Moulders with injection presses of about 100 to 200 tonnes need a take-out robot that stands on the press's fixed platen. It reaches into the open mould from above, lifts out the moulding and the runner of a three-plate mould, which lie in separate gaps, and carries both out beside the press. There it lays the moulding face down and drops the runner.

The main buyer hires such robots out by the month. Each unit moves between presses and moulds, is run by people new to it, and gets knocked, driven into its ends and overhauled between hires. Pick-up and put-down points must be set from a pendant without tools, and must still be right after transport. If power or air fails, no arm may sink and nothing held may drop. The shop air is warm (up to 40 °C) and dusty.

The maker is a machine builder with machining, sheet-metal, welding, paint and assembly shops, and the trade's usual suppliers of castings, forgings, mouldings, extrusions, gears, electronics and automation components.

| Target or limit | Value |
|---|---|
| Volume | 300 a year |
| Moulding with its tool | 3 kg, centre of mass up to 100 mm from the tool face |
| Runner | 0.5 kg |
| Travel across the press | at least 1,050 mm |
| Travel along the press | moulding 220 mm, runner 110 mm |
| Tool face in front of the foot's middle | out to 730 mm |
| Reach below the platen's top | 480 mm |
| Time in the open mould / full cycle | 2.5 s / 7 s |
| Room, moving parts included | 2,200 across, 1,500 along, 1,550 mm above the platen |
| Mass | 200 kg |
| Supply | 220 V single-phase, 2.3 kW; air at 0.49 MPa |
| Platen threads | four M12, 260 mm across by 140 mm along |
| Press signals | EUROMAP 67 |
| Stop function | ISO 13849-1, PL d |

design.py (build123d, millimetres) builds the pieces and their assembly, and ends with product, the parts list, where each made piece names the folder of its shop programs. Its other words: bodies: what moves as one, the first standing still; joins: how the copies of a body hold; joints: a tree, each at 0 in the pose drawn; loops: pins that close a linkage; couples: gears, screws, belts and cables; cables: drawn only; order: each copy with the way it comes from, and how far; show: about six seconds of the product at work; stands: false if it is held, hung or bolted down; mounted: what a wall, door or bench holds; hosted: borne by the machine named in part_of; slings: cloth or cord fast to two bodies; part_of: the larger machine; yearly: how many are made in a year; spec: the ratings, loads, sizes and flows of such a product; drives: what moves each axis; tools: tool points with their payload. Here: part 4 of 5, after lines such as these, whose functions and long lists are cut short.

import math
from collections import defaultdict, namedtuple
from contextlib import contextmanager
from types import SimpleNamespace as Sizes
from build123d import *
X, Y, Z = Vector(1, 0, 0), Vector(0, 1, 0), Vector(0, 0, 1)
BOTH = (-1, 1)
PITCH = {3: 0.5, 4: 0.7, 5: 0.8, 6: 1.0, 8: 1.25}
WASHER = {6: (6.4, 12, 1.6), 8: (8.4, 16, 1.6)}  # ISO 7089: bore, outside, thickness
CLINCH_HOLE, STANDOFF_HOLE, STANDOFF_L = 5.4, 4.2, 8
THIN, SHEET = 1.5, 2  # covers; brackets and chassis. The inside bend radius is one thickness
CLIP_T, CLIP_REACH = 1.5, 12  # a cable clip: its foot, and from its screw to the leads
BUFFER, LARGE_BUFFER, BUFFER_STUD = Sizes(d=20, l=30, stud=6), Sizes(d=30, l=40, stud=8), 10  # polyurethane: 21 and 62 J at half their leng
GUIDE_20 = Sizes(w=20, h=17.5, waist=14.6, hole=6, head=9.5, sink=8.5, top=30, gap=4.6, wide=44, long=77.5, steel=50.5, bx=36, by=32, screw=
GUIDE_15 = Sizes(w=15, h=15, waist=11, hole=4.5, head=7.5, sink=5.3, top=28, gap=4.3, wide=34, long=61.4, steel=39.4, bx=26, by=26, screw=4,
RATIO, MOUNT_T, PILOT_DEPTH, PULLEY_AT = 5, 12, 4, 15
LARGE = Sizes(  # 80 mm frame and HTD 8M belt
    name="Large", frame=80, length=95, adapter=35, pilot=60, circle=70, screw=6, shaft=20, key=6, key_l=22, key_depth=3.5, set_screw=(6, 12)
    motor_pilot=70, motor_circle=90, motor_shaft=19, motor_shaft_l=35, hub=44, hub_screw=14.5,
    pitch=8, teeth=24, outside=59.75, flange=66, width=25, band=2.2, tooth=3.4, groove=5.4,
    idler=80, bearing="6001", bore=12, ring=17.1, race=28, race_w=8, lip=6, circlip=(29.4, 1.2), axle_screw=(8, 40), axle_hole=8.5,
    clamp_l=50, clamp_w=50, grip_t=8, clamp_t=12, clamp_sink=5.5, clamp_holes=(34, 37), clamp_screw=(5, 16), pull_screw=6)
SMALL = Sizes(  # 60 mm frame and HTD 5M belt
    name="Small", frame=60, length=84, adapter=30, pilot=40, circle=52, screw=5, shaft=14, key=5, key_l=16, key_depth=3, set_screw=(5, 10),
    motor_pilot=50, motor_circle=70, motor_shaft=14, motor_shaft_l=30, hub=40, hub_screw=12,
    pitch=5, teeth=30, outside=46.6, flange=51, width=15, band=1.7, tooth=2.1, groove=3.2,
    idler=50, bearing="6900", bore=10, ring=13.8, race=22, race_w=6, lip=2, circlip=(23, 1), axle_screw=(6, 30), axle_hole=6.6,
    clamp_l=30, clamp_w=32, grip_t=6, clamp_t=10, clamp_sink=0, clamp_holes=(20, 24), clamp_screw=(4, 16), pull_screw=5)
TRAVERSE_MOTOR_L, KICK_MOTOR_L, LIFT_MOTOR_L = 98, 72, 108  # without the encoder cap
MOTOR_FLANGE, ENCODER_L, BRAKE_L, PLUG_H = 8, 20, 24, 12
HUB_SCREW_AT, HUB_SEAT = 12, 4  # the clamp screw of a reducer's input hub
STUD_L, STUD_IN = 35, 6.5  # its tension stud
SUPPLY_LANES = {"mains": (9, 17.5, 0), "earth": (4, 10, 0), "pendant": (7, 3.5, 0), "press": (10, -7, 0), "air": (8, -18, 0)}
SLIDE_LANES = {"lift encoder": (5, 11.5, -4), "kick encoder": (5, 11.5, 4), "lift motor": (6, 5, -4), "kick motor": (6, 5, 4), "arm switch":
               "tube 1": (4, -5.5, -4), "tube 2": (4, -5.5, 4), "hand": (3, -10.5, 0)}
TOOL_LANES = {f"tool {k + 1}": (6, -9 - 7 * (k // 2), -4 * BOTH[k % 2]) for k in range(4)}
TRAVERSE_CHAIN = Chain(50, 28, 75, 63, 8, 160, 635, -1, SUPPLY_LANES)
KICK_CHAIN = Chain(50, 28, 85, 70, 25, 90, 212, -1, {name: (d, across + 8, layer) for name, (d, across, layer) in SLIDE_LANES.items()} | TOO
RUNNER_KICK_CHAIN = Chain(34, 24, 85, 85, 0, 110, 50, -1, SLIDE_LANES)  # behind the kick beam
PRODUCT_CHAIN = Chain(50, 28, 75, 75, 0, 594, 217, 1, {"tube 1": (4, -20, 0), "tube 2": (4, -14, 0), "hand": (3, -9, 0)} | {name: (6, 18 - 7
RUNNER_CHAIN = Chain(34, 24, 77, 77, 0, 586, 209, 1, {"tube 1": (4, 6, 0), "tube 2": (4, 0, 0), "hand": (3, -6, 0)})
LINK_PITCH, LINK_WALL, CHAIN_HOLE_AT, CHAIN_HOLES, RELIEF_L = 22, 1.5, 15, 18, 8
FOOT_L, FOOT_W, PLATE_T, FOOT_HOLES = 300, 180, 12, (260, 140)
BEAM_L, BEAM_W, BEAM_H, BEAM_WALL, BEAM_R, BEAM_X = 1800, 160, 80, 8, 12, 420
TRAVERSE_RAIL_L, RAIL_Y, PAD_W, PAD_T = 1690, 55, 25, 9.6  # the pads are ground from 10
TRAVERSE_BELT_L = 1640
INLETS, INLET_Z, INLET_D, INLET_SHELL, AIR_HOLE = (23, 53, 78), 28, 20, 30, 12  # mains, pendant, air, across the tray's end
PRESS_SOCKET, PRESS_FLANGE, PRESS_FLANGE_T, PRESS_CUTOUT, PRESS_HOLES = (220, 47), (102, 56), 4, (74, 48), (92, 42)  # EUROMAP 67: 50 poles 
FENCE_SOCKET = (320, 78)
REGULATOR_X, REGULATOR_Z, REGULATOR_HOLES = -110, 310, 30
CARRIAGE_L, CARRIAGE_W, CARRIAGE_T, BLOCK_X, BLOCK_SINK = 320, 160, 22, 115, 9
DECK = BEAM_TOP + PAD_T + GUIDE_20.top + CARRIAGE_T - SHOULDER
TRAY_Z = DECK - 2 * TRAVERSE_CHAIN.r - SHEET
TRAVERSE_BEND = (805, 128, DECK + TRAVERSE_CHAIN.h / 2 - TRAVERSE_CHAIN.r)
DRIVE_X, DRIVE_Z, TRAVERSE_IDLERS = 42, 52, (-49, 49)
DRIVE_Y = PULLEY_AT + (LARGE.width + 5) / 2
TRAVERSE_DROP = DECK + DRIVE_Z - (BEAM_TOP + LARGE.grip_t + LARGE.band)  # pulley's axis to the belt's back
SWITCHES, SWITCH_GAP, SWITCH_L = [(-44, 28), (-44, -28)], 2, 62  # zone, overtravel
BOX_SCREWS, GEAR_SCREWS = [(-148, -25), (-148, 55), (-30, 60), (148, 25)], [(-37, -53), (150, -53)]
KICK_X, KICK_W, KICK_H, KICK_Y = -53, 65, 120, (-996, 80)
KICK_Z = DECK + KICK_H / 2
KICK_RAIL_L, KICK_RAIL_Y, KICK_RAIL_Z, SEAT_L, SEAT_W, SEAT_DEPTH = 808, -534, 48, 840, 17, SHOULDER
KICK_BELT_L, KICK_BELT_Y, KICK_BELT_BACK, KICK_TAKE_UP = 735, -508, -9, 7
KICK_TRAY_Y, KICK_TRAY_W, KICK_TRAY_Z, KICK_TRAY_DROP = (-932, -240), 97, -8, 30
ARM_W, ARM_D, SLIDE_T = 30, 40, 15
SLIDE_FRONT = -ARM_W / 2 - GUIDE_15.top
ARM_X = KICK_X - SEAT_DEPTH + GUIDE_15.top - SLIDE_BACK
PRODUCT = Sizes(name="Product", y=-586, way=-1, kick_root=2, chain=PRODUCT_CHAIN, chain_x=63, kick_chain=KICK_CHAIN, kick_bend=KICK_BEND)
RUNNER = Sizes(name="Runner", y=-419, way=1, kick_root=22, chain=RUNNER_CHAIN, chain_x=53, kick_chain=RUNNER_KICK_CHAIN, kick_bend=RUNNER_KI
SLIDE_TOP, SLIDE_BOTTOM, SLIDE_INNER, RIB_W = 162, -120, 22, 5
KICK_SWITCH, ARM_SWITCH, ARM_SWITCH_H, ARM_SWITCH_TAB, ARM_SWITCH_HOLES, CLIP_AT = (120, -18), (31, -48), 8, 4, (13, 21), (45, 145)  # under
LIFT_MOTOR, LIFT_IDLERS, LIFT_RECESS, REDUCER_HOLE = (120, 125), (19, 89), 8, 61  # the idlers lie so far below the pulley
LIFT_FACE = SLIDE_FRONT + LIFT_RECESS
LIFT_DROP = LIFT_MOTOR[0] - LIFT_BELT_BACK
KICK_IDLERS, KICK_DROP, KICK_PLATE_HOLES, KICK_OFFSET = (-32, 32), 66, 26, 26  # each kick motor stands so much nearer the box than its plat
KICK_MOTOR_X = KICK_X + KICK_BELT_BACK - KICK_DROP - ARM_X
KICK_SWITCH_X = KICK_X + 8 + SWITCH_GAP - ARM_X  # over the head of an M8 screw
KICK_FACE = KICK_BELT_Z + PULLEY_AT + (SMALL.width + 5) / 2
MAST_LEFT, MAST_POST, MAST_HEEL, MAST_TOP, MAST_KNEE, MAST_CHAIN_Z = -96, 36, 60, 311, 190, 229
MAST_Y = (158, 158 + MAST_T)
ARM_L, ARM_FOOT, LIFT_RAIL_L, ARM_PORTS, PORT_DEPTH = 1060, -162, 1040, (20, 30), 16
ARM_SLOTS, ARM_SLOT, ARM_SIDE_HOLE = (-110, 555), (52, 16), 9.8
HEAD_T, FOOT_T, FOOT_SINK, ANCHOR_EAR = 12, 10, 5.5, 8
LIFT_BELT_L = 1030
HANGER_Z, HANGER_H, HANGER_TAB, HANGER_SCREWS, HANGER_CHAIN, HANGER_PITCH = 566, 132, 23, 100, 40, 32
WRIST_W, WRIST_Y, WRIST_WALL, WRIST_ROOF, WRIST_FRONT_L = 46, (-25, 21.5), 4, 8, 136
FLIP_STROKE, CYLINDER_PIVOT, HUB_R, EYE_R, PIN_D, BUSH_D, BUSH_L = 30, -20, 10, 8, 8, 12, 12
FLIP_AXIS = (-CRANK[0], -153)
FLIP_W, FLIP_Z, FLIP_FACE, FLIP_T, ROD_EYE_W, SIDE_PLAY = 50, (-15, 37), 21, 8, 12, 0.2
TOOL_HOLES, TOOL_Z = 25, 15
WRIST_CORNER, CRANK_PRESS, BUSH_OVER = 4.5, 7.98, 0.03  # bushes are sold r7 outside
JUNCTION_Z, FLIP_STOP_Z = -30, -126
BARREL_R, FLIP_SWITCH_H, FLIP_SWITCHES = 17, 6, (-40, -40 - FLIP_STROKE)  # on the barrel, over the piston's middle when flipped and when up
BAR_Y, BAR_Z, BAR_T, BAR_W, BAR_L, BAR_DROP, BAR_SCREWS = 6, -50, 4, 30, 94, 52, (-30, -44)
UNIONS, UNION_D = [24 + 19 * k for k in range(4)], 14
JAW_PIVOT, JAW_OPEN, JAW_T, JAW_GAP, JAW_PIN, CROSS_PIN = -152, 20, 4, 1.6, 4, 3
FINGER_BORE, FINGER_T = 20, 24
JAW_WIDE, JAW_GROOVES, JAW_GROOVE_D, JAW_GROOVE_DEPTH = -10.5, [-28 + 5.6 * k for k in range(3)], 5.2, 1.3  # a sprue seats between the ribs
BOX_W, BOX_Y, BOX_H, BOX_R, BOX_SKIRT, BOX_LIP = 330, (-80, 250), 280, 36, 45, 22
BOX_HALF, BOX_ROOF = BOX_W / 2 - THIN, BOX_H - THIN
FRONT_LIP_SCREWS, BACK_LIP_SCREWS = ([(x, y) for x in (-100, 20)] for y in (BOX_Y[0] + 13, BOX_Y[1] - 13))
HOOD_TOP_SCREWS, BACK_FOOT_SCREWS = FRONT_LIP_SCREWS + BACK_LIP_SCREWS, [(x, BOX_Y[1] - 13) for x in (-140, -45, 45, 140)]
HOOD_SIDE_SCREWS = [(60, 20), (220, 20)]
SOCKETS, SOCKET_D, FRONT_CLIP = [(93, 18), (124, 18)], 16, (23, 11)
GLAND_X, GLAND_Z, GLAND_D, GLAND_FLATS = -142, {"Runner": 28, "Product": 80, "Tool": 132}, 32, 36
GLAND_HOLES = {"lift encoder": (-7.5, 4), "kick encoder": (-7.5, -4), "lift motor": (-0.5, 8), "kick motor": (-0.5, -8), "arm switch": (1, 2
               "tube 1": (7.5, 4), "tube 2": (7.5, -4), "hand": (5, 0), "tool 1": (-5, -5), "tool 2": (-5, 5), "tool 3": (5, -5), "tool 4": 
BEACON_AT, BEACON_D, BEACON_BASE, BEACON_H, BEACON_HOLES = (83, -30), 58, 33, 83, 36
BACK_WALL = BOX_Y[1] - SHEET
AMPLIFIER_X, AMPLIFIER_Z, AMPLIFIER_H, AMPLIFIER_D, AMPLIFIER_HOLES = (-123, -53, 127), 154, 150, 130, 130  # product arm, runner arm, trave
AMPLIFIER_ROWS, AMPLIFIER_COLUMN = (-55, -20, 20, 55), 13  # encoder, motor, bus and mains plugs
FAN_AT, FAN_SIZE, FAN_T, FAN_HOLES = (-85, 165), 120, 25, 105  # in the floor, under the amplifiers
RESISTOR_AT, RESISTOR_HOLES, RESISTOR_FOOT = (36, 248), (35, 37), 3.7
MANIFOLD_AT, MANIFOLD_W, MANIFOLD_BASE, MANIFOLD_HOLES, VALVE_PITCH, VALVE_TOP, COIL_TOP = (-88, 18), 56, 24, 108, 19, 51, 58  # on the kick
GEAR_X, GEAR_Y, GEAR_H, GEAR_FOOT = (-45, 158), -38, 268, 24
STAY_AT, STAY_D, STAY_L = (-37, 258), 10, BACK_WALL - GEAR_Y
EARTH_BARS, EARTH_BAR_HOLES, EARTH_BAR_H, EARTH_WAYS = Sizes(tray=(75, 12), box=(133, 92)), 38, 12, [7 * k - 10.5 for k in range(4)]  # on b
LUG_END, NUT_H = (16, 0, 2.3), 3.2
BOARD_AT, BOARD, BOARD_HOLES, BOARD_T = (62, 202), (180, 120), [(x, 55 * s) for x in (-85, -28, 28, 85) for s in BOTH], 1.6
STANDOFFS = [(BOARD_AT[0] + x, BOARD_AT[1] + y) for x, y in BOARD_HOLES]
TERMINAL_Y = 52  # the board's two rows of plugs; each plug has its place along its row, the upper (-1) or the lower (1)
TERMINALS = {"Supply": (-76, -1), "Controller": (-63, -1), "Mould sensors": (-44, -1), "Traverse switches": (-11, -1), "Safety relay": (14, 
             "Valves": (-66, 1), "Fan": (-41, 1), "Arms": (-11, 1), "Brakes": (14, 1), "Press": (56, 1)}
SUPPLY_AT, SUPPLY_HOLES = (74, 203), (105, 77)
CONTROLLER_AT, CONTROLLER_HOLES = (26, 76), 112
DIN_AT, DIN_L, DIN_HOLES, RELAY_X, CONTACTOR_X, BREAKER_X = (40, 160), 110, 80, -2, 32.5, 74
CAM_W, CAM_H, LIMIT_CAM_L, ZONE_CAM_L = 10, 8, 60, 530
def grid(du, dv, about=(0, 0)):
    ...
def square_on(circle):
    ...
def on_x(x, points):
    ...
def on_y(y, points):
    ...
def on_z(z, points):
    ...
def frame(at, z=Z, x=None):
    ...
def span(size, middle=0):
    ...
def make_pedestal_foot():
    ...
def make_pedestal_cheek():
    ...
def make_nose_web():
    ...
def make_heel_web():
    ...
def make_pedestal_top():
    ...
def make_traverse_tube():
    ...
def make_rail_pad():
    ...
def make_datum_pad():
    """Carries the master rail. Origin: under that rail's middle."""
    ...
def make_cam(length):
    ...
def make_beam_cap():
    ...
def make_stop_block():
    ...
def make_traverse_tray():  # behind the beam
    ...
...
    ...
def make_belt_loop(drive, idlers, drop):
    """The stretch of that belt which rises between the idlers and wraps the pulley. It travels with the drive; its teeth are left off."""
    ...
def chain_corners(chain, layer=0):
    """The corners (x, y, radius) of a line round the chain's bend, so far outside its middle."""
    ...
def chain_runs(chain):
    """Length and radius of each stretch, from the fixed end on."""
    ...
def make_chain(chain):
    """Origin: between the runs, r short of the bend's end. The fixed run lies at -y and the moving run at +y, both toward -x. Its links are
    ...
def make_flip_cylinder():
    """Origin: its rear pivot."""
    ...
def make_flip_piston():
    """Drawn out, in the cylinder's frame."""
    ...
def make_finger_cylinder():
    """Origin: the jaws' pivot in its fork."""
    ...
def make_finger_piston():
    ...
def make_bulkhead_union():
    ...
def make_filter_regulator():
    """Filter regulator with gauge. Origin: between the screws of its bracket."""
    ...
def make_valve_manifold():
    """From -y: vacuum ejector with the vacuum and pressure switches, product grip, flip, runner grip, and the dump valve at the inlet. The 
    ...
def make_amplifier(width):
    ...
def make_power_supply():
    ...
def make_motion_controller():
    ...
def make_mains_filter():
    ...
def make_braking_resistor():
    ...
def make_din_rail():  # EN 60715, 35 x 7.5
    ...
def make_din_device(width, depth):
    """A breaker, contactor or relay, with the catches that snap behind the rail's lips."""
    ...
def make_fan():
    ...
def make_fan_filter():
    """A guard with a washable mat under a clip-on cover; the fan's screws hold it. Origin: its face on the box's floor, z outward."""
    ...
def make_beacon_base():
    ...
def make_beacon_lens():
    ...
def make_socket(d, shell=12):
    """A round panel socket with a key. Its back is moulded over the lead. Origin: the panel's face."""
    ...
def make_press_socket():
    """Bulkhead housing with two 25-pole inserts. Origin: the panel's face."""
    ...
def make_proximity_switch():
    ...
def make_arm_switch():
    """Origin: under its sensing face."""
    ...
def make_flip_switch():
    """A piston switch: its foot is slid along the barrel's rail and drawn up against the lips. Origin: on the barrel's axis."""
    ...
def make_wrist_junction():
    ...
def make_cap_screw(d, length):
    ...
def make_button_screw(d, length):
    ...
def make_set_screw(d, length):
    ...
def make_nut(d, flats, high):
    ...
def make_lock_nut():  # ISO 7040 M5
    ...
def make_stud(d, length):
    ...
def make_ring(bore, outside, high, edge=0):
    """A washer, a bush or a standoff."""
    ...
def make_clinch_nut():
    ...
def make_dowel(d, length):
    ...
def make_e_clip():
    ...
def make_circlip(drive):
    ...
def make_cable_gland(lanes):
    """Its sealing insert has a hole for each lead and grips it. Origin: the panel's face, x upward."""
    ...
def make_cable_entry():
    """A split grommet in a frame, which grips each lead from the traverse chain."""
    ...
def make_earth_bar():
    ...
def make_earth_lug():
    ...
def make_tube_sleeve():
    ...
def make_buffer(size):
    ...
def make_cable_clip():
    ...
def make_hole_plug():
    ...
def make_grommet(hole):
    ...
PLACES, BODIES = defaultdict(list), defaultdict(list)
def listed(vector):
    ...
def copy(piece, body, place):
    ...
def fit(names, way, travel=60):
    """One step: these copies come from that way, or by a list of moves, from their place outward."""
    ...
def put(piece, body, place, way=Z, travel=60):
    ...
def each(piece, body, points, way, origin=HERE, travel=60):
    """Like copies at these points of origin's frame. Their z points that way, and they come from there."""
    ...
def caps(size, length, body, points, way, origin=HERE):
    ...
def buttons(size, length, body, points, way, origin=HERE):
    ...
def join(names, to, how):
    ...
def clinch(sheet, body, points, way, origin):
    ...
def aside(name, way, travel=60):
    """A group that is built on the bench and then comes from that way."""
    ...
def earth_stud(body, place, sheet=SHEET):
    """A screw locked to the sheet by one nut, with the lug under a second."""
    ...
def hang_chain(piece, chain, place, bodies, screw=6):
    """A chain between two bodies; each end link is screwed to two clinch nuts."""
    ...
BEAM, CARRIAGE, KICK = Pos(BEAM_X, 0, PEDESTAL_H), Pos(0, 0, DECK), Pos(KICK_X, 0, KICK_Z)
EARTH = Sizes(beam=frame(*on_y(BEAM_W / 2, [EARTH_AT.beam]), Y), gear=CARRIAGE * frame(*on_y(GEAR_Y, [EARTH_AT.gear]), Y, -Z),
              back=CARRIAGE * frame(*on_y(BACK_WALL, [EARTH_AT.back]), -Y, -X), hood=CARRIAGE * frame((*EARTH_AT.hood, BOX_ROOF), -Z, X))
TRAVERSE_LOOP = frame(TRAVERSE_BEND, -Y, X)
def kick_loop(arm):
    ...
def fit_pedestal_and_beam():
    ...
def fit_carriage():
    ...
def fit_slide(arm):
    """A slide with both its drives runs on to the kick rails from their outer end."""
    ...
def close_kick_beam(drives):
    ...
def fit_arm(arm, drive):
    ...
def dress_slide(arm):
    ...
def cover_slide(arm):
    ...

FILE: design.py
def fit_control_box():
    body, origin, front = "carriage", CARRIAGE, GEAR_Y - SHEET
    with aside("gear plate", [Z * 15, Y * 14, Z * 280]):
        plate = put("Gear plate", body, origin)
        join(each("Standoff", body, on_y(front, STANDOFFS), Y, origin, 15), plate, "press")  # self-clinching
        clinch(plate, body, on_y(GEAR_Y, grid(0, CONTROLLER_HOLES, CONTROLLER_AT)), Y, origin)
        earth_stud(body, EARTH.gear)
        put("Power supply", body, origin * frame(*on_y(front, [SUPPLY_AT]), -Y, -X), -Y)
        buttons(3, 5, body, on_y(GEAR_Y, grid(*SUPPLY_HOLES, SUPPLY_AT)), Y, origin)
        each("Stay", body, on_y(GEAR_Y, [STAY_AT]), Y, origin)
        buttons(4, 10, body, on_y(front, [STAY_AT]), -Y, origin)
        each("Motion controller", body, on_y(front, [CONTROLLER_AT]), -Y, origin)
        buttons(4, 8, body, on_y(front - 2, grid(0, CONTROLLER_HOLES, CONTROLLER_AT)), -Y, origin)
        each("IO board", body, on_y(front + STANDOFF_L, [BOARD_AT]), Y, origin)
        buttons(3, 6, body, on_y(front + STANDOFF_L + BOARD_T, STANDOFFS), Y, origin)
    caps(6, 12, body, on_z(2 * SHEET, GEAR_SCREWS), Z, origin)
    put("Valve manifold", body, origin * Pos(*MANIFOLD_AT, KICK_H))
    caps(4, 35, body, on_z(KICK_H + MANIFOLD_BASE, grid(0, MANIFOLD_HOLES, MANIFOLD_AT)), Z, origin)
    with aside("box back", Y, 200):
        wall = put("Box back", body, origin)
        clinch(wall, body, on_z(2 * SHEET, BACK_FOOT_SCREWS), Z, origin)
        clinch(wall, body, on_z(BOX_ROOF - SHEET, BACK_LIP_SCREWS), -Z, origin)
        clinch(wall, body, on_y(BOX_Y[1], grid(*RESISTOR_HOLES, RESISTOR_AT) + grid(DIN_HOLES, 0, DIN_AT)), Y, origin)
        earth_stud(body, EARTH.back)
        rail, = each("DIN rail", body, on_y(BACK_WALL, [DIN_AT]), -Y, origin)
        buttons(4, 6, body, on_y(BACK_WALL - 1, grid(DIN_HOLES, 0, DIN_AT)), -Y, origin)
        for piece, x in (("Safety relay", RELAY_X), ("Contactor", CONTACTOR_X), ("Circuit breaker", BREAKER_X)):
            join(each(piece, body, [(x, BACK_WALL, DIN_AT[1])], -Y, origin), rail, "snap")
        put("Braking resistor", body, origin * frame((RESISTOR_AT[0], BACK_WALL, RESISTOR_AT[1]), -Y), -Y)
        buttons(4, 8, body, on_y(BACK_WALL - RESISTOR_FOOT, grid(*RESISTOR_HOLES, RESISTOR_AT)), -Y, origin)
        for x in AMPLIFIER_X:
            put("Large amplifier" if x == AMPLIFIER_X[-1] else "Small amplifier", body, origin * frame((x, BACK_WALL, AMPLIFIER_Z), -Y), -Y, 140)
            buttons(4, 10, body, on_y(BOX_Y[1], grid(0, AMPLIFIER_HOLES, (x, AMPLIFIER_Z))), Y, origin)
    buttons(4, 8, body, on_z(0, BACK_FOOT_SCREWS), -Z, origin)
    buttons(4, 10, body, on_y(BOX_Y[1], [STAY_AT]), Y, origin)


def close_control_box():
    body, origin = "carriage", CARRIAGE
    with aside("hood", Z, 300):
        put("Box hood", body, origin)
        earth_stud(body, EARTH.hood, THIN)
        fit([copy("Beacon base", body, origin * Pos(*BEACON_AT, BOX_H)), copy("Beacon lens", body, origin * Pos(*BEACON_AT, BOX_H + BEACON_BASE))], Z)
        buttons(4, 10, body, on_z(BOX_ROOF, grid(BEACON_HOLES, 0, BEACON_AT)), -Z, origin)
    each("Hood screw", body, on_z(BOX_H, HOOD_TOP_SCREWS), Z, origin, 15)
    for s in BOTH:
        each("Hood screw", body, on_x(s * BOX_W / 2, HOOD_SIDE_SCREWS), s * X, origin, 15)


fit_pedestal_and_beam()
fit_carriage()
(RUNNER_KICK, RUNNER_LIFT), (PRODUCT_KICK, PRODUCT_LIFT) = fit_slide(RUNNER), fit_slide(PRODUCT)
close_kick_beam([RUNNER_KICK, PRODUCT_KICK])
fit_arm(RUNNER, RUNNER_LIFT)
fit_arm(PRODUCT, PRODUCT_LIFT)
dress_slide(RUNNER)
dress_slide(PRODUCT)
fit_control_box()
hang_chain("Kick chain", KICK_CHAIN, kick_loop(PRODUCT), ("carriage", "product slide"))
hang_chain("Runner kick chain", RUNNER_KICK_CHAIN, kick_loop(RUNNER), ("carriage", "runner slide"))
hang_chain("Traverse chain", TRAVERSE_CHAIN, TRAVERSE_LOOP, ("frame", "carriage"), 8)
cover_slide(RUNNER)
cover_slide(PRODUCT)
close_control_box()
caps(12, 30, "frame", on_z(30, grid(FOOT_HOLES[0], 0, (0, FOOT_HOLES[1] / 2))), Z)


# ---------------------------------------------------------------- leads and tubes

CABLES = []
BLACK, GREY, BLUE, GREEN = "black rubber", "grey plastic", "#2a62b8 plastic", "#7ab02c plastic"

def lead(d, finish, *legs):
    """A lead along legs (body, corners). It bends at just over three diameters, or at a corner's fourth number."""
    corners = [(body, Vector(*c[:3]), c[3] if len(c) > 3 else 3.2 * d) for body, points in legs for c in points]
    ways = [(b[1] - a[1]).normalized() for a, b in zip(corners, corners[1:])]
    through = [(*corners[0][:2], ways[0])]
    for (body, here, radius), come, go in zip(corners[1:], ways, ways[1:]):
        cut = radius * math.tan(math.radians(come.get_angle(go)) / 2)
        through += [(body, here - come * cut, come), (body, here + go * cut, go)]
    through.append((*corners[-1][:2], ways[-1]))
    CABLES.append({"d": d, "finish": finish, "through": [[body, listed(p), listed(way)] for k, (body, p, way) in enumerate(through) if not k or (p - through[k - 1][1]).length > 1]})


def in_box(*points):
    return "carriage", [(x, y, DECK + z) for x, y, z in points]


def on_arm(arm, part, *points):
    return f"{arm.name.lower()} {part}", [(ARM_X + p[0], arm.y + arm.way * p[1], KICK_Z + p[2], *p[3:]) for p in points]


def in_tray(*points):
    return "frame", [(x, BEAM_W / 2 + y, TRAY_Z + z) for x, y, z in points]


def supply_lead(name, finish, start, joins, turns, *end):
    """From its socket to its lane in the tray, through the traverse chain and the entry grommet, and on from where it turns in the box."""
    (x, y, z), r, (d, across, _) = TRAVERSE_BEND, TRAVERSE_CHAIN.r, SUPPLY_LANES[name]
    y -= across
    lead(d, finish, start, ("frame", [(joins, y, z - r), (x - TRAVERSE_CHAIN.fixed, y, z - r), *[(x + u, y, z + v, bend) for u, v, bend in chain_corners(TRAVERSE_CHAIN)]]),
         ("carriage", [(x - TRAVERSE_CHAIN.moving, y, z + r), (turns, y, z + r)]), in_box(*end))


def gland_hole(arm, name, y):
    x, z = GLAND_HOLES[name]
    return GLAND_X + x, y, GLAND_Z["Tool" if name in TOOL_LANES else arm.name] + z


def on_shelf(arm, name, y):
    """In line with a lead's lane at the moving end of a kick chain, in the slide's frame."""
    _, across, layer = arm.kick_chain.lanes[name]
    return KICK_X + arm.kick_bend[0] - across - ARM_X, y, arm.kick_bend[2] + arm.kick_chain.r + layer


def slide_lead(arm, name, finish, start, *legs):
    """From these corners in the box through a gland, along the kick tray and round a slide's kick chain, and on by these legs."""
    chain, (d, across, layer) = arm.kick_chain, arm.kick_chain.lanes[name]
    x, y, z, r = KICK_X + arm.kick_bend[0] - across, arm.kick_bend[1], KICK_Z + arm.kick_bend[2], chain.r + layer
    lead(d, finish, in_box(*start, gland_hole(arm, name, BOX_Y[0] - 25)),
         ("carriage", [(x, KICK_TRAY_Y[1] + 12, z - r), (x, y + chain.fixed, z - r), *[(x, y - u, z + v, bend) for u, v, bend in chain_corners(chain, layer)]]),
         (arm.name.lower() + " slide", [(x, y + chain.moving - RELIEF_L, z + r)]), *legs)


def arm_lead(arm, name, finish, start, inside, *end):
    """On from the duct to the mast, over the lift chain, and down the inside of the arm."""
    chain, s = arm.chain, arm.way
    x, (lane, _, level) = arm.chain_x + s * chain.lanes[name][1], on_shelf(arm, name, 0)
    up, down, crown = MAST_Y[0] - chain.h / 2, (chain.h - ARM_D) / 2, MAST_CHAIN_Z - CHAIN_HOLE_AT + chain.fixed + chain.r
    across = arm.kick_chain.lanes[name][1]
    turn, under = (72 if arm is PRODUCT else 140) + s * across, 194 - (x - arm.chain_x + 18) * 0.7
    slide_lead(arm, name, finish, start, on_arm(arm, "slide", (lane, turn, level), (-70 + across, turn, level), (5, up, under), (x, up, under), (x, up, MAST_CHAIN_Z)),
               on_arm(arm, "arm", (x, up, crown, chain.r), (x, down, crown, chain.r), (x, down, HANGER_Z + 12), (*inside, ARM_SLOTS[1] - 12 - inside[0]), *end))


def out_of_arm(inside):
    x, y = inside
    return (x, y, ARM_SLOTS[0] + 16), (26, y, ARM_SLOTS[0] - 10 + x)


def board_plug(name, out, shift=0):
    """From a plug of the board into the open middle of the box."""
    along, row = TERMINALS[name]
    x, z = BOARD_AT[0] + along + shift, BOARD_AT[1] - row * TERMINAL_Y
    return (x, GEAR_Y - SHEET + STANDOFF_L + BOARD_T, z), (x, out, z)


def amplifier_plug(k, row, side, out, shift=0):
    x, z = AMPLIFIER_X[k] + side * AMPLIFIER_COLUMN, AMPLIFIER_Z + AMPLIFIER_ROWS[("encoder", "motor", "bus", "mains").index(row)] + shift
    return (x, BACK_WALL - AMPLIFIER_D, z), (x, out, z)


def din_terminal(x, row, out):
    """From the upper (1) or lower (-1) terminals of a device on the rail."""
    return (x, BACK_WALL - 48, DIN_AT[1] + 31 * row), (x, out, DIN_AT[1] + 31 * row)


def valve(station):
    return MANIFOLD_AT[1] + (station - 2) * VALVE_PITCH


def lug(place, out, under=NUT_H):
    """Into a lug's barrel from so far out."""
    return [tuple((place * Pos(x, 0, under) * Pos(LUG_END)).position) for x in (out, 0)]


def earth_way(bar, k, up):
    return (bar[0] + EARTH_WAYS[k], bar[1], SHEET + EARTH_BAR_H - 3), (bar[0] + EARTH_WAYS[k], bar[1], up)


def lay_power():
    """220 V in 1.5 mm2 cores, sheathed in the chain and bundled in the box; earth in 2.5 mm2."""
    supply_lead("mains", BLACK, in_tray((INLET_SHELL, INLETS[0], INLET_Z), (60, INLETS[0], INLET_Z)), 160, 114, (114, 62, 75), (83, 62, 129), din_terminal(BREAKER_X + 9, -1, 0)[0])
    lead(6, BLACK, in_box(*din_terminal(BREAKER_X + 9, 1, 178), *din_terminal(CONTACTOR_X + 11, 1, 178)[::-1]))
    lead(6, BLACK, in_box(*din_terminal(CONTACTOR_X + 11, -1, 163), (92, 163, 100), (92, 163, 75), (124, 163, 40), (124, 163, 24)))  # to the filter
    lead(6, BLACK, in_box((142, 229, 24), (153, 229, 66), (153, 95, 66), (153, 95, 160), *amplifier_plug(2, "mains", 1, 95)[::-1]))
    lead(6, BLACK, in_box(*din_terminal(BREAKER_X + 15, 1, 150), (80, 80, 231), (-55, 80, 231), (-55, -62, 231), (SUPPLY_AT[0] - 56, -62, 231)))  # to the 24 V supply, which has its own fuse
    for k in (0, 1):
        for d, row, finish in ((6, "mains", BLACK), (5, "bus", GREY)):
            lead(d, finish, in_box(*amplifier_plug(k, row, 1, 97), *amplifier_plug(k + 1, row, -1, 97)[::-1]))
    lead(4, BLACK, in_box(*amplifier_plug(2, "motor", -1, 104), (96, 104, 152), (96, 140, RESISTOR_AT[1]), *[(x, BACK_WALL - 12, RESISTOR_AT[1]) for x in (96, RESISTOR_AT[0] + 44)]))
    tray, box = EARTH_BARS.tray, EARTH_BARS.box
    lead(4, GREEN, in_tray(*earth_way(tray, 0, INLET_Z), (INLET_SHELL, INLETS[0] - 7, INLET_Z)))
    lead(4, GREEN, in_tray(*earth_way(tray, 1, 35)), ("frame", lug(EARTH.beam, 25, 0)))
    supply_lead("earth", GREEN, in_tray(*earth_way(tray, 3, 45), (140, 38, 32)), 180, 137, (137, 118, 42), *earth_way(box, 3, 42)[::-1])
    lead(4, GREEN, in_box(*earth_way(box, 0, 28), (123, 50, 28), (123, 50, 245), (112, 200, 245)), ("carriage", lug(EARTH.back, 17)))
    lead(4, GREEN, in_box(*earth_way(box, 1, 28), (130, 50, 28), (130, 50, 260), (132, 160, 273)), ("carriage", lug(EARTH.hood, 16)))
    lead(4, GREEN, in_box(*earth_way(box, 2, 28), (140, 50, 28)), ("carriage", lug(EARTH.gear, 25)))


def lay_signals():
    supply_lead("pendant", GREY, in_tray((INLET_SHELL, INLETS[1], INLET_Z), (60, INLETS[1], INLET_Z)), 160, 104, (104, 45, 60), (104, 45, 190), *board_plug("Pendant", 25)[::-1])
    x, y = PRESS_SOCKET[0], TRAVERSE_BEND[1] - SUPPLY_LANES["press"][1] - BEAM_W / 2
    supply_lead("press", GREY, in_tray((x, y, 0), (x, y, 48)), x + 160, 92, (92, 36, 45), (92, 36, 100), *board_plug("Press", 25)[::-1])
    lead(4, GREY, in_tray((*FENCE_SOCKET, 12), (*FENCE_SOCKET, 40), (x - 25, y + 3, 40), (x - 25, y + 3, 0)))  # the fence's two channels, in series with the press's
    lead(3.5, BLACK, in_box(*board_plug("Supply", -12), (-50, -12, 212), (-50, -61, 212), (SUPPLY_AT[0] - 56, -61, 212)))
    side, upper, lower = CONTROLLER_AT[0] - 52, CONTROLLER_AT[1] + 25, CONTROLLER_AT[1] - 25
    lead(3.5, GREY, in_box(*board_plug("Controller", -4), (-50, -4, 200), (-50, -52, 200), (-40, -52, upper + 4), (side, -52, upper + 4)))
    lead(4, GREY, in_box((side, -57, upper - 4), (-44, -57, upper - 4), (-57, -57, 186), (-57, 0, 186), (-136, 40, 186), *amplifier_plug(0, "bus", -1, 100)[::-1]))  # servo bus
    lead(3, GREY, in_box((side, -60, lower), (-49, -60, lower), (-49, -66, 150), (-100, -66, 192), (-100, valve(0), 192), (-100, valve(0), KICK_H + VALVE_TOP)))  # vacuum and pressure switches
    for s, (x, z) in zip(BOTH, SOCKETS):
        wall, down, clip = BOX_Y[0] + SHEET + 1.7, -4 - 1.7 * s, FRONT_CLIP[1] + CLIP_REACH - 1.7 * s
        lead(3, GREY, in_box(*board_plug("Mould sensors", -10, -2 * s), (18 - 2 * s, -10, GEAR_H + 5), (down, -46, GEAR_H + 5), (down, wall, 240), (down, wall, clip), (42, wall, clip),
                             (72, -54 + 2 * s, z), (x, -54 + 2 * s, z), (x, BOX_Y[0] + 12, z)))
    lead(3, BLACK, in_box(*board_plug("Beacon", 16), (BEACON_AT[0], 16, GEAR_H + 2), (*BEACON_AT, GEAR_H + 2), (*BEACON_AT, BOX_H)))
    lead(5, GREY, in_box(*board_plug("Valves", valve(2)), (-10, valve(2), 198), (-53, valve(2), 198), (-53, valve(2), KICK_H + COIL_TOP)))
    lead(3, BLACK, in_box(*board_plug("Fan", 0), (-10, 30, 85), (-10, 130, 15), (FAN_AT[0] + FAN_SIZE / 2, 130, 15)))
    for s, (x, y) in zip(BOTH, SWITCHES):
        lead(3, GREY, in_box(*board_plug("Traverse switches", 6, 3 * s), (-26, 6 - 2 * s, 175), (-26, 6 - 2 * s, 90), (x, y, 45), (x, y, 12)))
    lead(5, GREY, in_box(*board_plug("Safety relay", 30), (RELAY_X - 6, 85, 191), din_terminal(RELAY_X - 6, 1, 0)[0]))
    lead(3, BLACK, in_box(*din_terminal(RELAY_X + 4, 1, 186), *din_terminal(CONTACTOR_X - 10, 1, 186)[::-1]))  # its coil and mirror contact
    for k, side, out in ((0, 1, 78), (1, 1, 104), (2, -1, 104)):  # safe torque off and logic supply
        lead(3, GREY, in_box(*din_terminal(RELAY_X + 6 * (k - 1), -1, out), (RELAY_X + 6 * (k - 1), out, 166), *amplifier_plug(k, "bus", side, out, -8)[::-1]))
    for k in (0, 1):  # the lift brakes' cores join the motor leads
        lead(3, BLACK, in_box(*board_plug("Brakes", 70 + 4 * k, 4 * k), (10, 90 + 4 * k, 152), *amplifier_plug(k, "motor", -1, 96 + 6 * k, 8)[::-1]))


def lay_servo_leads():
    tail = DRIVE_Y + LARGE.length + TRAVERSE_MOTOR_L
    for d, row, y, x, out in ((7, "motor", tail - 16, 140, 76), (5, "encoder", tail + ENCODER_L / 2, 130, 100)):
        lead(d, BLACK, in_box(*amplifier_plug(2, row, 1, out), (x, out, DRIVE_Z + 3 * (d - 6)), (x, y, DRIVE_Z + 3 * (d - 6)), (DRIVE_X + LARGE.frame / 2 + PLUG_H, y, DRIVE_Z + 3 * (d - 6))))
    reach, lift_tail, kick_tail = SMALL.frame / 2 + PLUG_H, LIFT_FACE - SMALL.length - LIFT_MOTOR_L, KICK_FACE + SMALL.length + KICK_MOTOR_L
    for k, arm in enumerate((PRODUCT, RUNNER)):
        s, motor_y = arm.way, arm.kick_root + arm.way * KICK_OFFSET
        for row, back, out, aside in (("motor", -16, 91, 22), ("encoder", ENCODER_L / 2, 100, 30)):
            lift, kick, plug_y = "lift " + row, "kick " + row, LIFT_MOTOR[0] + s * reach
            ends = {lift: [on_shelf(arm, lift, plug_y + s * aside), *[(lift_tail - back, y, LIFT_MOTOR[1]) for y in (plug_y + s * aside, plug_y)]]}
            x = KICK_MOTOR_X - reach - aside if arm is PRODUCT else on_shelf(arm, kick, 0)[0]
            rise = [on_shelf(arm, kick, 60), (x, 20, 185), (x, motor_y, 185)] if arm is PRODUCT else [on_shelf(arm, kick, 122), (x, 122, kick_tail + back)]
            ends[kick] = [*rise, (x, motor_y, kick_tail + back), (KICK_MOTOR_X - reach, motor_y, kick_tail + back)]
            for side, name in zip(BOTH, ends):
                behind = 45 if name == lift and arm is PRODUCT else out
                slide_lead(arm, name, BLACK, [*amplifier_plug(k, row, side, out), gland_hole(arm, name, behind)], on_arm(arm, "slide", *ends[name]))


def lay_arm_switches():
    hand, flat = ARM_FOOT - FOOT_T, SLIDE_FRONT + 1.7
    ends = ([(28, 29, hand + 10), (28, 29, hand + JUNCTION_Z), (16, 29, hand + JUNCTION_Z)], [(28, -38, hand - 2), (-19, -26, hand - 50), (-17, 0, hand - 75), (-17, 0, hand + JAW_PIVOT + 54)])
    for k, (arm, end) in enumerate(zip((PRODUCT, RUNNER), ends)):
        start = {name: [*board_plug("Arms", 40 + 4 * n, 3.2 * n - 8), (-30, 84, 126 - 4 * n), gland_hole(arm, name, 84)] for n, name in enumerate(("arm switch", "hand", "kick switch"), 3 * k)}
        arm_lead(arm, "hand", BLACK, start["hand"], (9, 0), *out_of_arm((9, 0)), *end)
        tip = KICK_SWITCH_X + SWITCH_L
        tails = {"arm switch": [(flat, CLIP_AT[0] - CLIP_REACH - 1.7, ARM_SWITCH[1] + 27)],
                 "kick switch": [(flat, CLIP_AT[0] - CLIP_REACH + 1.7, -6), (flat, 60, -6), (tip + 12, 96, KICK_SWITCH[1]), (tip + 12, *KICK_SWITCH), (tip, *KICK_SWITCH)]}
        for s, name in zip(BOTH, tails):
            y, turn = CLIP_AT[0] - CLIP_REACH + 1.7 * s, on_shelf(arm, name, 62 if arm is PRODUCT else 118)
            slide_lead(arm, name, BLACK, start[name], on_arm(arm, "slide", turn, (-115, *turn[1:]), (-75, y, SLIDE_TOP + 10), (flat, y, SLIDE_TOP + 10), *tails[name]))
    for z, inlet in zip(FLIP_SWITCHES, span(16, JUNCTION_Z)[::-1]):
        top, z = -BARREL_R - FLIP_SWITCH_H, hand + CYLINDER_PIVOT + z
        lead(2.5, BLACK, ("flip cylinder", on_arm(PRODUCT, "arm", (0, top, z))[1]), on_arm(PRODUCT, "arm", (0, top - 12, z), (-27, top - 12, z), (-27, 29, hand + inlet), (-16, 29, hand + inlet)))


def lay_air():
    outlet, inlet = (REGULATOR_X + 36, INLETS[2] - 30, REGULATOR_Z - 34 - TRAY_Z), (-100, valve(4))
    supply_lead("air", BLUE, in_tray(outlet, (-60, *outlet[1:]), (-20, INLETS[2], INLET_Z), (60, INLETS[2], INLET_Z)), 160, 92,
                (92, 146, 102), (-22, 56, 102), (-22, 56, 208), (*inlet, 208), (*inlet, KICK_H + VALVE_TOP))
    hand, ports = ARM_FOOT - FOOT_T, MANIFOLD_AT[0] - MANIFOLD_W / 2
    for k, (name, colour, inside) in enumerate(zip(TOOL_LANES, ("#e2cf8a", "#e8a21c", "#e2661a", "#c0281e"), ((-4, 3.5), (-4, -3.5), (3, 3.5), (3, -3.5)))):  # product grip and vacuum
        x, corner = WRIST_W / 2 + UNIONS[k], gland_hole(PRODUCT, name, valve(1 - k // 2))
        arm_lead(PRODUCT, name, colour + " plastic", [(ports, *corner[1:]), corner], inside, *out_of_arm(inside), (x, -BAR_Y, hand + BAR_Z + 30), (x, -BAR_Y, hand + BAR_Z + 6))
        lead(6, BLACK if k > 1 else "light grey plastic", on_arm(PRODUCT, "arm", (x, -BAR_Y, hand + BAR_Z - 6), (x, -BAR_Y, hand + BAR_Z - 35), (x - 8, -BAR_Y, hand + BAR_Z - 66)))  # tails for the tool

    def from_valve(arm, name, station, s):
        y, z = valve(station) + 4 * s, KICK_H + MANIFOLD_BASE / 2
        return [(ports, y, z), (ports - 14, y, z), (ports - 14, y, gland_hole(arm, name, 0)[2]), gland_hole(arm, name, -10), gland_hole(arm, name, -45)]

    for name, s, flip, finger in (("tube 1", -1, -20, 56), ("tube 2", 1, -91, 34)):
        port = hand + CYLINDER_PIVOT + flip
        arm_lead(PRODUCT, name, GREY, from_valve(PRODUCT, name, 2, s), (8, 3 * s),
                 (8, 3 * s, -40), (2.2 * s, 0, -80), (2.2 * s, 0, ARM_SLOTS[0]), (2.2 * s, -45, ARM_SLOTS[0]), (5 * s, -45, port), (5 * s, -30, port))
        port = hand + JAW_PIVOT + finger
        arm_lead(RUNNER, name, BLACK, from_valve(RUNNER, name, 3, s), (2, 3 * s), *out_of_arm((2, 3 * s)), (26, -28 + 3 * s, hand - 6), (5 * s, -35, hand - 50), (5 * s, -35, port), (5 * s, -FINGER_T / 2 - 8, port))


lay_power()
lay_signals()
lay_servo_leads()
lay_arm_switches()
lay_air()


# ---------------------------------------------------------------- the product


def copies(piece, part):
    return [place * part for place in PLACES[piece]]


def made(folder, material, finish):
    return {"folder": folder, "material": material, "finish": finish}


def bought(name, material, finish, grams, threads=(), **more):
    return {"bought": name, "material": material, "finish": finish, "grams": grams, **({"threads": list(threads)} if threads else {}), **more}


def tapped(d, points, way, depth, pitch=None, male=False):
    return [{"male": male, "d": d, "pitch": pitch or PITCH[d], "from": list(p), "to": listed(Vector(p) + way * depth)} for p in points]


def guide_set(name, guide, length, rating, kg_per_m, block_grams):
    sold = f"profile rail and carriage {guide.w}, standard, {length} long, {rating} kN"
    return {name + " rail": bought(sold, "bearing steel", "#6f706c steel" if guide is GUIDE_20 else "ground steel", round(kg_per_m * length)),
            name + " block": bought(sold, "bearing steel", "#4a504c steel", block_grams, tapped(guide.screw, on_z(guide.top, grid(guide.bx, guide.by)), -Z, guide.deep))}


def drive_set(drive, grams, pulley_grams):
    size, sold, (d, long) = drive.name, f"planetary reducer, {drive.frame} mm frame, {RATIO}:1, keyed shaft {drive.shaft}, lip seal", drive.set_screw
    threads = tapped(drive.screw, on_z(0, square_on(drive.circle)), -Z, 12) + tapped(drive.screw, on_z(-drive.length, square_on(drive.motor_circle)), Z, 12)
    key_top = drive.shaft / 2 - drive.key_depth + drive.key
    return {size + " reducer": bought(sold, "aluminium", "#8f9092 paint", 0.6 * grams, threads),
            size + " reducer output": bought(sold, "steel", "steel", 0.25 * grams),
            size + " reducer input": bought(sold, "steel", "steel", 0.15 * grams, tapped(drive.clamp_screw[0], [(drive.hub_screw, -0.75, HUB_SCREW_AT - drive.length)], -Y, 14)),
            size + " key": bought(f"parallel key DIN 6885 A {drive.key} x {drive.key} x {drive.key_l}", "steel C45", "steel", 4),
            size + " pulley": bought(f"timing pulley HTD {drive.pitch}M without hub, {drive.teeth} teeth, {drive.width} mm belt, bore {drive.shaft}, keyway", "aluminium 6061", "aluminium", pulley_grams,
                                     tapped(d, [(0, key_top + 0.3, 0)], Y, long)),
            size + " circlip": bought(f"internal circlip DIN 472 {drive.race} x {drive.circlip[1]}", "spring steel", "blackened steel", 1.5, flexible=True),
            f"Set screw M{d}x{long}": {"bought": f"ISO4026 M{d}x{long}", "finish": "blackened steel"},
            f"Bearing {drive.bearing} inner ring": {"bought": "BEARING " + drive.bearing},
            f"Bearing {drive.bearing} outer ring": {"bought": "BEARING " + drive.bearing}}


def motor_set(name, sold, grams):
    return {name + " motor": bought(sold, "aluminium", "#a4a6a2 paint", 0.68 * grams), name + " rotor": bought(sold, "steel", "steel", 0.25 * grams), name + " encoder": bought(sold, "PBT-GF30", "black plastic", 0.07 * grams)}


def belt_set(name, drive, length, grams_per_m):
    sold = f"timing belt HTD {drive.pitch}M, {drive.width} wide, high-torque chloroprene with glass cords, open, for the {name.lower()}"  # glass cords bear back idlers of this size; steel cords would not
    return {name + " belt": bought(sold, "rubber", "black rubber", round(grams_per_m * length / 1000), flexible=True), name + " belt loop": bought(sold, "rubber", "black rubber", round(grams_per_m / 5), flexible=True)}


def chain_piece(chain):
    length = round(sum(run for run, _ in chain_runs(chain)))
    return bought(f"cable chain {chain.w} x {chain.h}, R{chain.bend}, {length} long, with end links and their strain reliefs", "PA6", "black plastic", round(length * chain.w / 80), flexible=True)


if __name__ == "__main__":
    assembly = Compound(children=[
        *copies("Pedestal foot", make_pedestal_foot()),  # Pedestal foot
        *copies("Pedestal cheek", make_pedestal_cheek()),  # Pedestal cheek
        *copies("Nose web", make_nose_web()),  # Nose web
        *copies("Heel web", make_heel_web()),  # Heel web
        *copies("Pedestal top", make_pedestal_top()),  # Pedestal top
        *copies("Traverse tube", make_traverse_tube()),  # Traverse tube
        *copies("Rail pad", make_rail_pad()),  # Rail pad
        *copies("Datum pad", make_datum_pad()),  # Datum pad
        *copies("Limit cam", make_cam(LIMIT_CAM_L)),  # Limit cam
        *copies("Zone cam", make_cam(ZONE_CAM_L)),  # Zone cam
        *copies("Washer M8", make_ring(*WASHER[8])),  # Washer M8
        *copies("Cap screw M8x25", make_cap_screw(8, 25)),  # Cap screw M8x25
        *copies("Dowel 4x12", make_dowel(4, 12)),  # Dowel 4x12
        *copies("Traverse rail", make_rail(GUIDE_20, TRAVERSE_RAIL_L)),  # Traverse rail
        *copies("Cap screw M5x16", make_cap_screw(5, 16)),  # Cap screw M5x16
        *copies("Traverse tray", make_traverse_tray()),  # Traverse tray
        *copies("Clinch nut", make_clinch_nut()),  # Clinch nut
        *copies("Earth bar", make_earth_bar()),  # Earth bar
        *copies("Button screw M4x10", make_button_screw(4, 10)),  # Button screw M4x10
        *copies("Press socket", make_press_socket()),  # Press socket
        *copies("Fence socket", make_socket(SOCKET_D)),  # Fence socket
        *copies("Socket nut M16", make_nut(SOCKET_D, 19, 3)),  # Socket nut M16
        *copies("Air grommet", make_grommet(AIR_HOLE)),  # Air grommet
        *copies("Button screw M5x10", make_button_screw(5, 10)),  # Button screw M5x10
        *copies("Mains socket", make_socket(INLET_D, INLET_SHELL)),  # Mains socket
        *copies("Socket nut M20", make_nut(INLET_D, 23, 3)),  # Socket nut M20
        *copies("Signal socket", make_socket(INLET_D, INLET_SHELL)),  # Signal socket
        *copies("Earth lug", make_earth_lug()),  # Earth lug
        *copies("Button screw M4x8", make_button_screw(4, 8)),  # Button screw M4x8
        *copies("Filter regulator", make_filter_regulator()),  # Filter regulator
        *copies("Carriage plate", make_carriage_plate()),  # Carriage plate
        *copies("Traverse block", make_guide_block(GUIDE_20)),  # Traverse block
        *copies("Dowel 8x24", make_dowel(8, 24)),  # Dowel 8x24
        *copies("Kick beam", make_kick_beam()),  # Kick beam
        *copies("Cap screw M8x20", make_cap_screw(8, 20)),  # Cap screw M8x20
        *copies("Proximity switch", make_proximity_switch()),  # Proximity switch
        *copies("Switch nut", make_nut(8, 13, 4)),  # Switch nut
        *copies("Buffer plate", make_buffer_plate()),  # Buffer plate
        *copies("Cap screw M6x20", make_cap_screw(6, 20)),  # Cap screw M6x20
        *copies("Large buffer", make_buffer(LARGE_BUFFER)),  # Large buffer
        *copies("Tow plate", make_tow_plate()),  # Tow plate
        *copies("Box chassis", make_box_chassis()),  # Box chassis
        *copies("Cable entry grommet", make_cable_entry()),  # Cable entry grommet
        *copies("Fan", make_fan()),  # Fan
        *copies("Fan filter", make_fan_filter()),  # Fan filter
        *copies("Cap screw M4x35", make_cap_screw(4, 35)),  # Cap screw M4x35
        *copies("Nut M4", make_nut(4, 7, NUT_H)),  # Nut M4
        *copies("Mains filter", make_mains_filter()),  # Mains filter
        *copies("Cable clip", make_cable_clip()),  # Cable clip
        *copies("Cable gland", make_cable_gland(SLIDE_LANES)),  # Cable gland
        *copies("Gland nut", make_nut(GLAND_D, GLAND_FLATS, 4)),  # Gland nut
        *copies("Tube gland", make_cable_gland(TOOL_LANES)),  # Tube gland
        *copies("Sensor socket", make_socket(SOCKET_D)),  # Sensor socket
        *copies("Cap screw M6x12", make_cap_screw(6, 12)),  # Cap screw M6x12
        *copies("Traverse motor plate", make_traverse_motor_plate()),  # Traverse motor plate
        *copies("Large reducer", make_reducer_housing(LARGE)),  # Large reducer
        *copies("Large reducer output", make_reducer_output(LARGE)),  # Large reducer output
        *copies("Large reducer input", make_reducer_input(LARGE)),  # Large reducer input
        *copies("Cap screw M6x16", make_cap_screw(6, 16)),  # Cap screw M6x16
        *copies("Large key", make_key(LARGE)),  # Large key
        *copies("Large pulley", make_pulley(LARGE)),  # Large pulley
        *copies("Set screw M6x12", make_set_screw(6, 12)),  # Set screw M6x12
        *copies("Large idler", make_idler(LARGE)),  # Large idler
        *copies("Bearing 6001 inner ring", make_bearing_inner(LARGE)),  # Bearing 6001 inner ring
        *copies("Bearing 6001 outer ring", make_bearing_outer(LARGE)),  # Bearing 6001 outer ring
        *copies("Large circlip", make_circlip(LARGE)),  # Large circlip
        *copies("Large idler axle", make_idler_axle(LARGE)),  # Large idler axle
        *copies("Button screw M8x40", make_button_screw(8, 40)),  # Button screw M8x40
        *copies("Traverse motor", make_motor_case(LARGE, TRAVERSE_MOTOR_L)),  # Traverse motor
        *copies("Traverse rotor", make_motor_rotor(LARGE, TRAVERSE_MOTOR_L)),  # Traverse rotor
        *copies("Traverse encoder", make_encoder(LARGE)),  # Traverse encoder
        *copies("Reducer plug", make_reducer_plug()),  # Reducer plug
        *copies("Cap screw M6x35", make_cap_screw(6, 35)),  # Cap screw M6x35
        *copies("Stop block", make_stop_block()),  # Stop block
        *copies("Large belt grip", make_large_belt_grip()),  # Large belt grip
        *copies("Traverse belt", make_belt(LARGE, TRAVERSE_BELT_L)),  # Traverse belt
        *copies("Traverse belt loop", make_belt_loop(LARGE, TRAVERSE_IDLERS, TRAVERSE_DROP)),  # Traverse belt loop
        *copies("Large belt clamp", make_belt_clamp(LARGE)),  # Large belt clamp
        *copies("Cap screw M6x45", make_cap_screw(6, 45)),  # Cap screw M6x45
        *copies("Cap screw M6x60", make_cap_screw(6, 60)),  # Cap screw M6x60
        *copies("Washer M6", make_ring(*WASHER[6])),  # Washer M6
        *copies("Button screw M6x20", make_button_screw(6, 20)),  # Button screw M6x20
        *copies("Beam cap", make_beam_cap()),  # Beam cap
        *copies("Kick rail", make_rail(GUIDE_15, KICK_RAIL_L)),  # Kick rail
        *copies("Cap screw M4x16", make_cap_screw(4, 16)),  # Cap screw M4x16
        *copies("Cap screw M8x10", make_cap_screw(8, 10)),  # Cap screw M8x10
        *copies("Hole plug", make_hole_plug()),  # Hole plug
        *copies("Kick tray", make_kick_tray()),  # Kick tray
        *copies("Runner slide plate", make_slide_plate(RUNNER)),  # Runner slide plate
        *copies("Kick block", make_guide_block(GUIDE_15)),  # Kick block
        *copies("Cap screw M4x12", make_cap_screw(4, 12)),  # Cap screw M4x12
        *copies("Kick motor plate", make_kick_motor_plate()),  # Kick motor plate
        *copies("Buffer bar", make_buffer_bar()),  # Buffer bar
        *copies("Buffer", make_buffer(BUFFER)),  # Buffer
        *copies("Lift block", make_guide_block(GUIDE_15)),  # Lift block
        *copies("Small reducer", make_reducer_housing(SMALL)),  # Small reducer
        *copies("Small reducer output", make_reducer_output(SMALL)),  # Small reducer output
        *copies("Small reducer input", make_reducer_input(SMALL)),  # Small reducer input
        *copies("Small key", make_key(SMALL)),  # Small key
        *copies("Small pulley", make_pulley(SMALL)),  # Small pulley
        *copies("Set screw M5x10", make_set_screw(5, 10)),  # Set screw M5x10
        *copies("Small idler", make_idler(SMALL)),  # Small idler
        *copies("Bearing 6900 inner ring", make_bearing_inner(SMALL)),  # Bearing 6900 inner ring
        *copies("Bearing 6900 outer ring", make_bearing_outer(SMALL)),  # Bearing 6900 outer ring
        *copies("Small circlip", make_circlip(SMALL)),  # Small circlip
        *copies("Small idler axle", make_idler_axle(SMALL)),  # Small idler axle
        *copies("Button screw M6x30", make_button_screw(6, 30)),  # Button screw M6x30
        *copies("Kick motor", make_motor_case(SMALL, KICK_MOTOR_L)),  # Kick motor
        *copies("Kick rotor", make_motor_rotor(SMALL, KICK_MOTOR_L)),  # Kick rotor
        *copies("Kick encoder", make_encoder(SMALL)),  # Kick encoder
        *copies("Lift motor plate", make_lift_motor_plate()),  # Lift motor plate
        *copies("Cap screw M6x25", make_cap_screw(6, 25)),  # Cap screw M6x25
        *copies("Idler bar", make_idler_bar()),  # Idler bar
        *copies("Lift motor", make_motor_case(SMALL, LIFT_MOTOR_L, BRAKE_L)),  # Lift motor
        *copies("Lift rotor", make_motor_rotor(SMALL, LIFT_MOTOR_L, BRAKE_L)),  # Lift rotor
        *copies("Lift encoder", make_encoder(SMALL)),  # Lift encoder
        *copies("Lift brake", make_motor_brake()),  # Lift brake
        *copies("Arm switch", make_arm_switch()),  # Arm switch
        *copies("Button screw M3x8", make_button_screw(3, 8)),  # Button screw M3x8
        *copies("Product slide plate", make_slide_plate(PRODUCT)),  # Product slide plate
        *copies("Kick stop", make_kick_stop()),  # Kick stop
        *copies("Kick cap", make_kick_cap()),  # Kick cap
        *copies("Belt post", make_belt_post()),  # Belt post
        *copies("Cap screw M5x35", make_cap_screw(5, 35)),  # Cap screw M5x35
        *copies("Small belt grip", make_small_belt_grip()),  # Small belt grip
        *copies("Kick belt", make_belt(SMALL, KICK_BELT_L)),  # Kick belt

        *copies("Kick belt loop", make_belt_loop(SMALL, KICK_IDLERS, KICK_DROP)),  # Kick belt loop
        *copies("Kick belt clamp", make_belt_clamp(SMALL)),  # Kick belt clamp
        *copies("Cap screw M5x20", make_cap_screw(5, 20)),  # Cap screw M5x20
        *copies("Tension stud", make_stud(SMALL.pull_screw, STUD_L)),  # Tension stud
        *copies("Lock nut M5", make_lock_nut()),  # Lock nut M5
        *copies("Arm profile", make_arm_profile()),  # Arm profile
        *copies("Lift rail", make_rail(GUIDE_15, LIFT_RAIL_L)),  # Lift rail
        *copies("Head plate", make_head_plate()),  # Head plate
        *copies("Cap screw M5x25", make_cap_screw(5, 25)),  # Cap screw M5x25
        *copies("Chain hanger", make_chain_hanger()),  # Chain hanger
        *copies("Button screw M4x6", make_button_screw(4, 6)),  # Button screw M4x6
        *copies("Arm dog", make_arm_dog()),  # Arm dog
        *copies("Foot plate", make_foot_plate()),  # Foot plate
        *copies("Lift belt", make_belt(SMALL, LIFT_BELT_L)),  # Lift belt
        *copies("Lift belt loop", make_belt_loop(SMALL, LIFT_IDLERS, LIFT_DROP)),  # Lift belt loop
        *copies("Lift belt clamp", make_belt_clamp(SMALL)),  # Lift belt clamp
        *copies("Cap screw M5x10", make_cap_screw(5, 10)),  # Cap screw M5x10
        *copies("Gripper adapter", make_gripper_adapter()),  # Gripper adapter
        *copies("Finger cylinder", make_finger_cylinder()),  # Finger cylinder
        *copies("Finger piston", make_finger_piston()),  # Finger piston
        *copies("Jaw", make_jaw()),  # Jaw
        *copies("Dowel 4x24", make_dowel(4, 24)),  # Dowel 4x24
        *copies("Cross pin", make_dowel(CROSS_PIN, 10)),  # Cross pin
        *copies("Wrist housing", make_wrist_housing()),  # Wrist housing
        *copies("Button screw M5x16", make_button_screw(5, 16)),  # Button screw M5x16
        *copies("Button screw M5x6", make_button_screw(5, 6)),  # Button screw M5x6
        *copies("Flip plate", make_flip_plate()),  # Flip plate
        *copies("Wrist bush", make_ring(PIN_D, BUSH_D + BUSH_OVER, BUSH_L, 0.3)),  # Wrist bush
        *copies("Flip cylinder", make_flip_cylinder()),  # Flip cylinder
        *copies("Flip piston", make_flip_piston()),  # Flip piston
        *copies("Flip switch", make_flip_switch()),  # Flip switch
        *copies("Dowel 8x35", make_dowel(8, 35)),  # Dowel 8x35
        *copies("Wrist pin", make_wrist_pin()),  # Wrist pin
        *copies("E-clip", make_e_clip()),  # E-clip
        *copies("Fitting bar", make_fitting_bar()),  # Fitting bar
        *copies("Bulkhead union", make_bulkhead_union()),  # Bulkhead union
        *copies("Union nut", make_nut(UNION_D, 16, 4)),  # Union nut
        *copies("Tube sleeve", make_tube_sleeve()),  # Tube sleeve
        *copies("Wrist junction", make_wrist_junction()),  # Wrist junction
        *copies("Button screw M4x12", make_button_screw(4, 12)),  # Button screw M4x12
        *copies("Runner chain mast", make_chain_mast(RUNNER)),  # Runner chain mast
        *copies("Runner cable duct", make_cable_duct(RUNNER)),  # Runner cable duct
        *copies("Runner lift chain", make_chain(RUNNER_CHAIN)),  # Runner lift chain
        *copies("Product chain mast", make_chain_mast(PRODUCT)),  # Product chain mast
        *copies("Product cable duct", make_cable_duct(PRODUCT)),  # Product cable duct
        *copies("Product lift chain", make_chain(PRODUCT_CHAIN)),  # Product lift chain
        *copies("Gear plate", make_gear_plate()),  # Gear plate
        *copies("Standoff", make_ring(3, STANDOFF_HOLE, STANDOFF_L)),  # Standoff
        *copies("Power supply", make_power_supply()),  # Power supply
        *copies("Button screw M3x5", make_button_screw(3, 5)),  # Button screw M3x5
        *copies("Stay", make_stay()),  # Stay
        *copies("Motion controller", make_motion_controller()),  # Motion controller
        *copies("IO board", make_io_board()),  # IO board
        *copies("Button screw M3x6", make_button_screw(3, 6)),  # Button screw M3x6
        *copies("Valve manifold", make_valve_manifold()),  # Valve manifold
        *copies("Box back", make_box_back()),  # Box back
        *copies("DIN rail", make_din_rail()),  # DIN rail
        *copies("Safety relay", make_din_device(22.5, 110)),  # Safety relay
        *copies("Contactor", make_din_device(45, 76)),  # Contactor
        *copies("Circuit breaker", make_din_device(36, 70)),  # Circuit breaker
        *copies("Braking resistor", make_braking_resistor()),  # Braking resistor
        *copies("Small amplifier", make_amplifier(60)),  # Small amplifier
        *copies("Large amplifier", make_amplifier(50)),  # Large amplifier
        *copies("Kick chain", make_chain(KICK_CHAIN)),  # Kick chain
        *copies("Runner kick chain", make_chain(RUNNER_KICK_CHAIN)),  # Runner kick chain
        *copies("Traverse chain", make_chain(TRAVERSE_CHAIN)),  # Traverse chain
        *copies("Cover face", make_cover_face()),  # Cover face
        *copies("Cover rim", make_cover_rim()),  # Cover rim
        *copies("Box hood", make_box_hood()),  # Box hood
        *copies("Beacon base", make_beacon_base()),  # Beacon base
        *copies("Beacon lens", make_beacon_lens()),  # Beacon lens
        *copies("Hood screw", make_button_screw(4, 8)),  # Hood screw
        *copies("Cap screw M12x30", make_cap_screw(12, 30)),  # Cap screw M12x30
    ])

STEEL, PRESSING, ALLOY = "mild steel S235", "steel DC01", "aluminium 6061-T6"
PEDESTAL_GREY, BEAM_WHITE, WHITE = "#b4c2c3 paint", "#d3dadb paint", "#e2e4e8 paint"
LIFT_SERVO = "AC servo motor 220 V 400 W, 1.27 N m, 3000 rpm, 60 mm flange, multi-turn absolute encoder without battery, 24 V spring brake"
FLIP_CYLINDER = "short round air cylinder, bore 32, stroke 30, with rear eye, rod eye, throttles, magnet piston and two rail-mounted 24 V switches"
FINGER_CYLINDER = "air finger cylinder, bore 20, stroke 7, with shank, fork and grip switch"
BEACON = "LED beacon with buzzer, 24 V 2 W, red"
AMPLIFIER = "24 V logic supply, two-channel safe torque off, dynamic brake"
TOOL_POINT = [ARM_X, PRODUCT.y + FLIP_AXIS[0] - FLIP_FACE, KICK_Z + ARM_FOOT - FOOT_T + FLIP_AXIS[1] + TOOL_Z]
JAW_POINT = [ARM_X, RUNNER.y, KICK_Z + ARM_FOOT - FOOT_T + JAW_PIVOT + JAW_GROOVES[0]]

product = {
    "name": "Two-arm traverse take-out robot",
    "yearly": 300,
    "part_of": "injection moulding machine",  # sold on its own and bolted to that machine's fixed platen
    "stands": False,
    "mounted": ["Pedestal foot-1"],
    "pieces": {
        "Pedestal foot": made("pedestal_foot", STEEL, PEDESTAL_GREY),
        "Pedestal cheek": made("pedestal_cheek", STEEL, PEDESTAL_GREY),
        "Nose web": made("nose_web", STEEL, PEDESTAL_GREY),
        "Heel web": made("heel_web", STEEL, PEDESTAL_GREY),
        "Pedestal top": made("pedestal_top", STEEL, PEDESTAL_GREY),
        "Traverse tube": made("traverse_tube", STEEL, BEAM_WHITE),
        "Rail pad": made("rail_pad", STEEL, BEAM_WHITE),
        "Datum pad": made("datum_pad", STEEL, BEAM_WHITE),
        "Limit cam": made("limit_cam", STEEL, BEAM_WHITE),
        "Zone cam": made("zone_cam", STEEL, BEAM_WHITE),
        "Beam cap": made("beam_cap", "ABS", "#d3d7d7 plastic"),
        "Stop block": made("stop_block", STEEL, "blackened steel"),
        "Traverse tray": made("traverse_tray", PRESSING, BEAM_WHITE),
        "Carriage plate": {**made("carriage_plate", STEEL, "blackened steel"), "threads": tapped(8, on_z(0, SWITCHES), -Z, CARRIAGE_T, 1)},
        "Buffer plate": made("buffer_plate", STEEL, "blackened steel"),
        "Traverse motor plate": made("traverse_motor_plate", ALLOY, "aluminium"),
        "Kick beam": made("kick_beam", "aluminium 6063-T6", WHITE),
        "Kick cap": made("kick_cap", PRESSING, WHITE),
        "Kick tray": made("kick_tray", PRESSING, WHITE),
        "Belt post": made("belt_post", STEEL, WHITE),
        "Kick stop": made("kick_stop", STEEL, WHITE),
        "Large idler": made("large_idler", ALLOY, "black anodised aluminium"),
        "Small idler": made("small_idler", ALLOY, "black anodised aluminium"),
        "Large idler axle": made("large_idler_axle", "steel C45", "blackened steel"),
        "Small idler axle": made("small_idler_axle", "steel C45", "blackened steel"),
        "Large belt grip": made("large_belt_grip", STEEL, "blackened steel"),
        "Small belt grip": made("small_belt_grip", STEEL, "blackened steel"),
        "Large belt clamp": made("large_belt_clamp", ALLOY, "black anodised aluminium"),
        "Kick belt clamp": made("small_belt_clamp", ALLOY, "black anodised aluminium"),
        "Lift belt clamp": made("small_belt_clamp", ALLOY, "aluminium"),
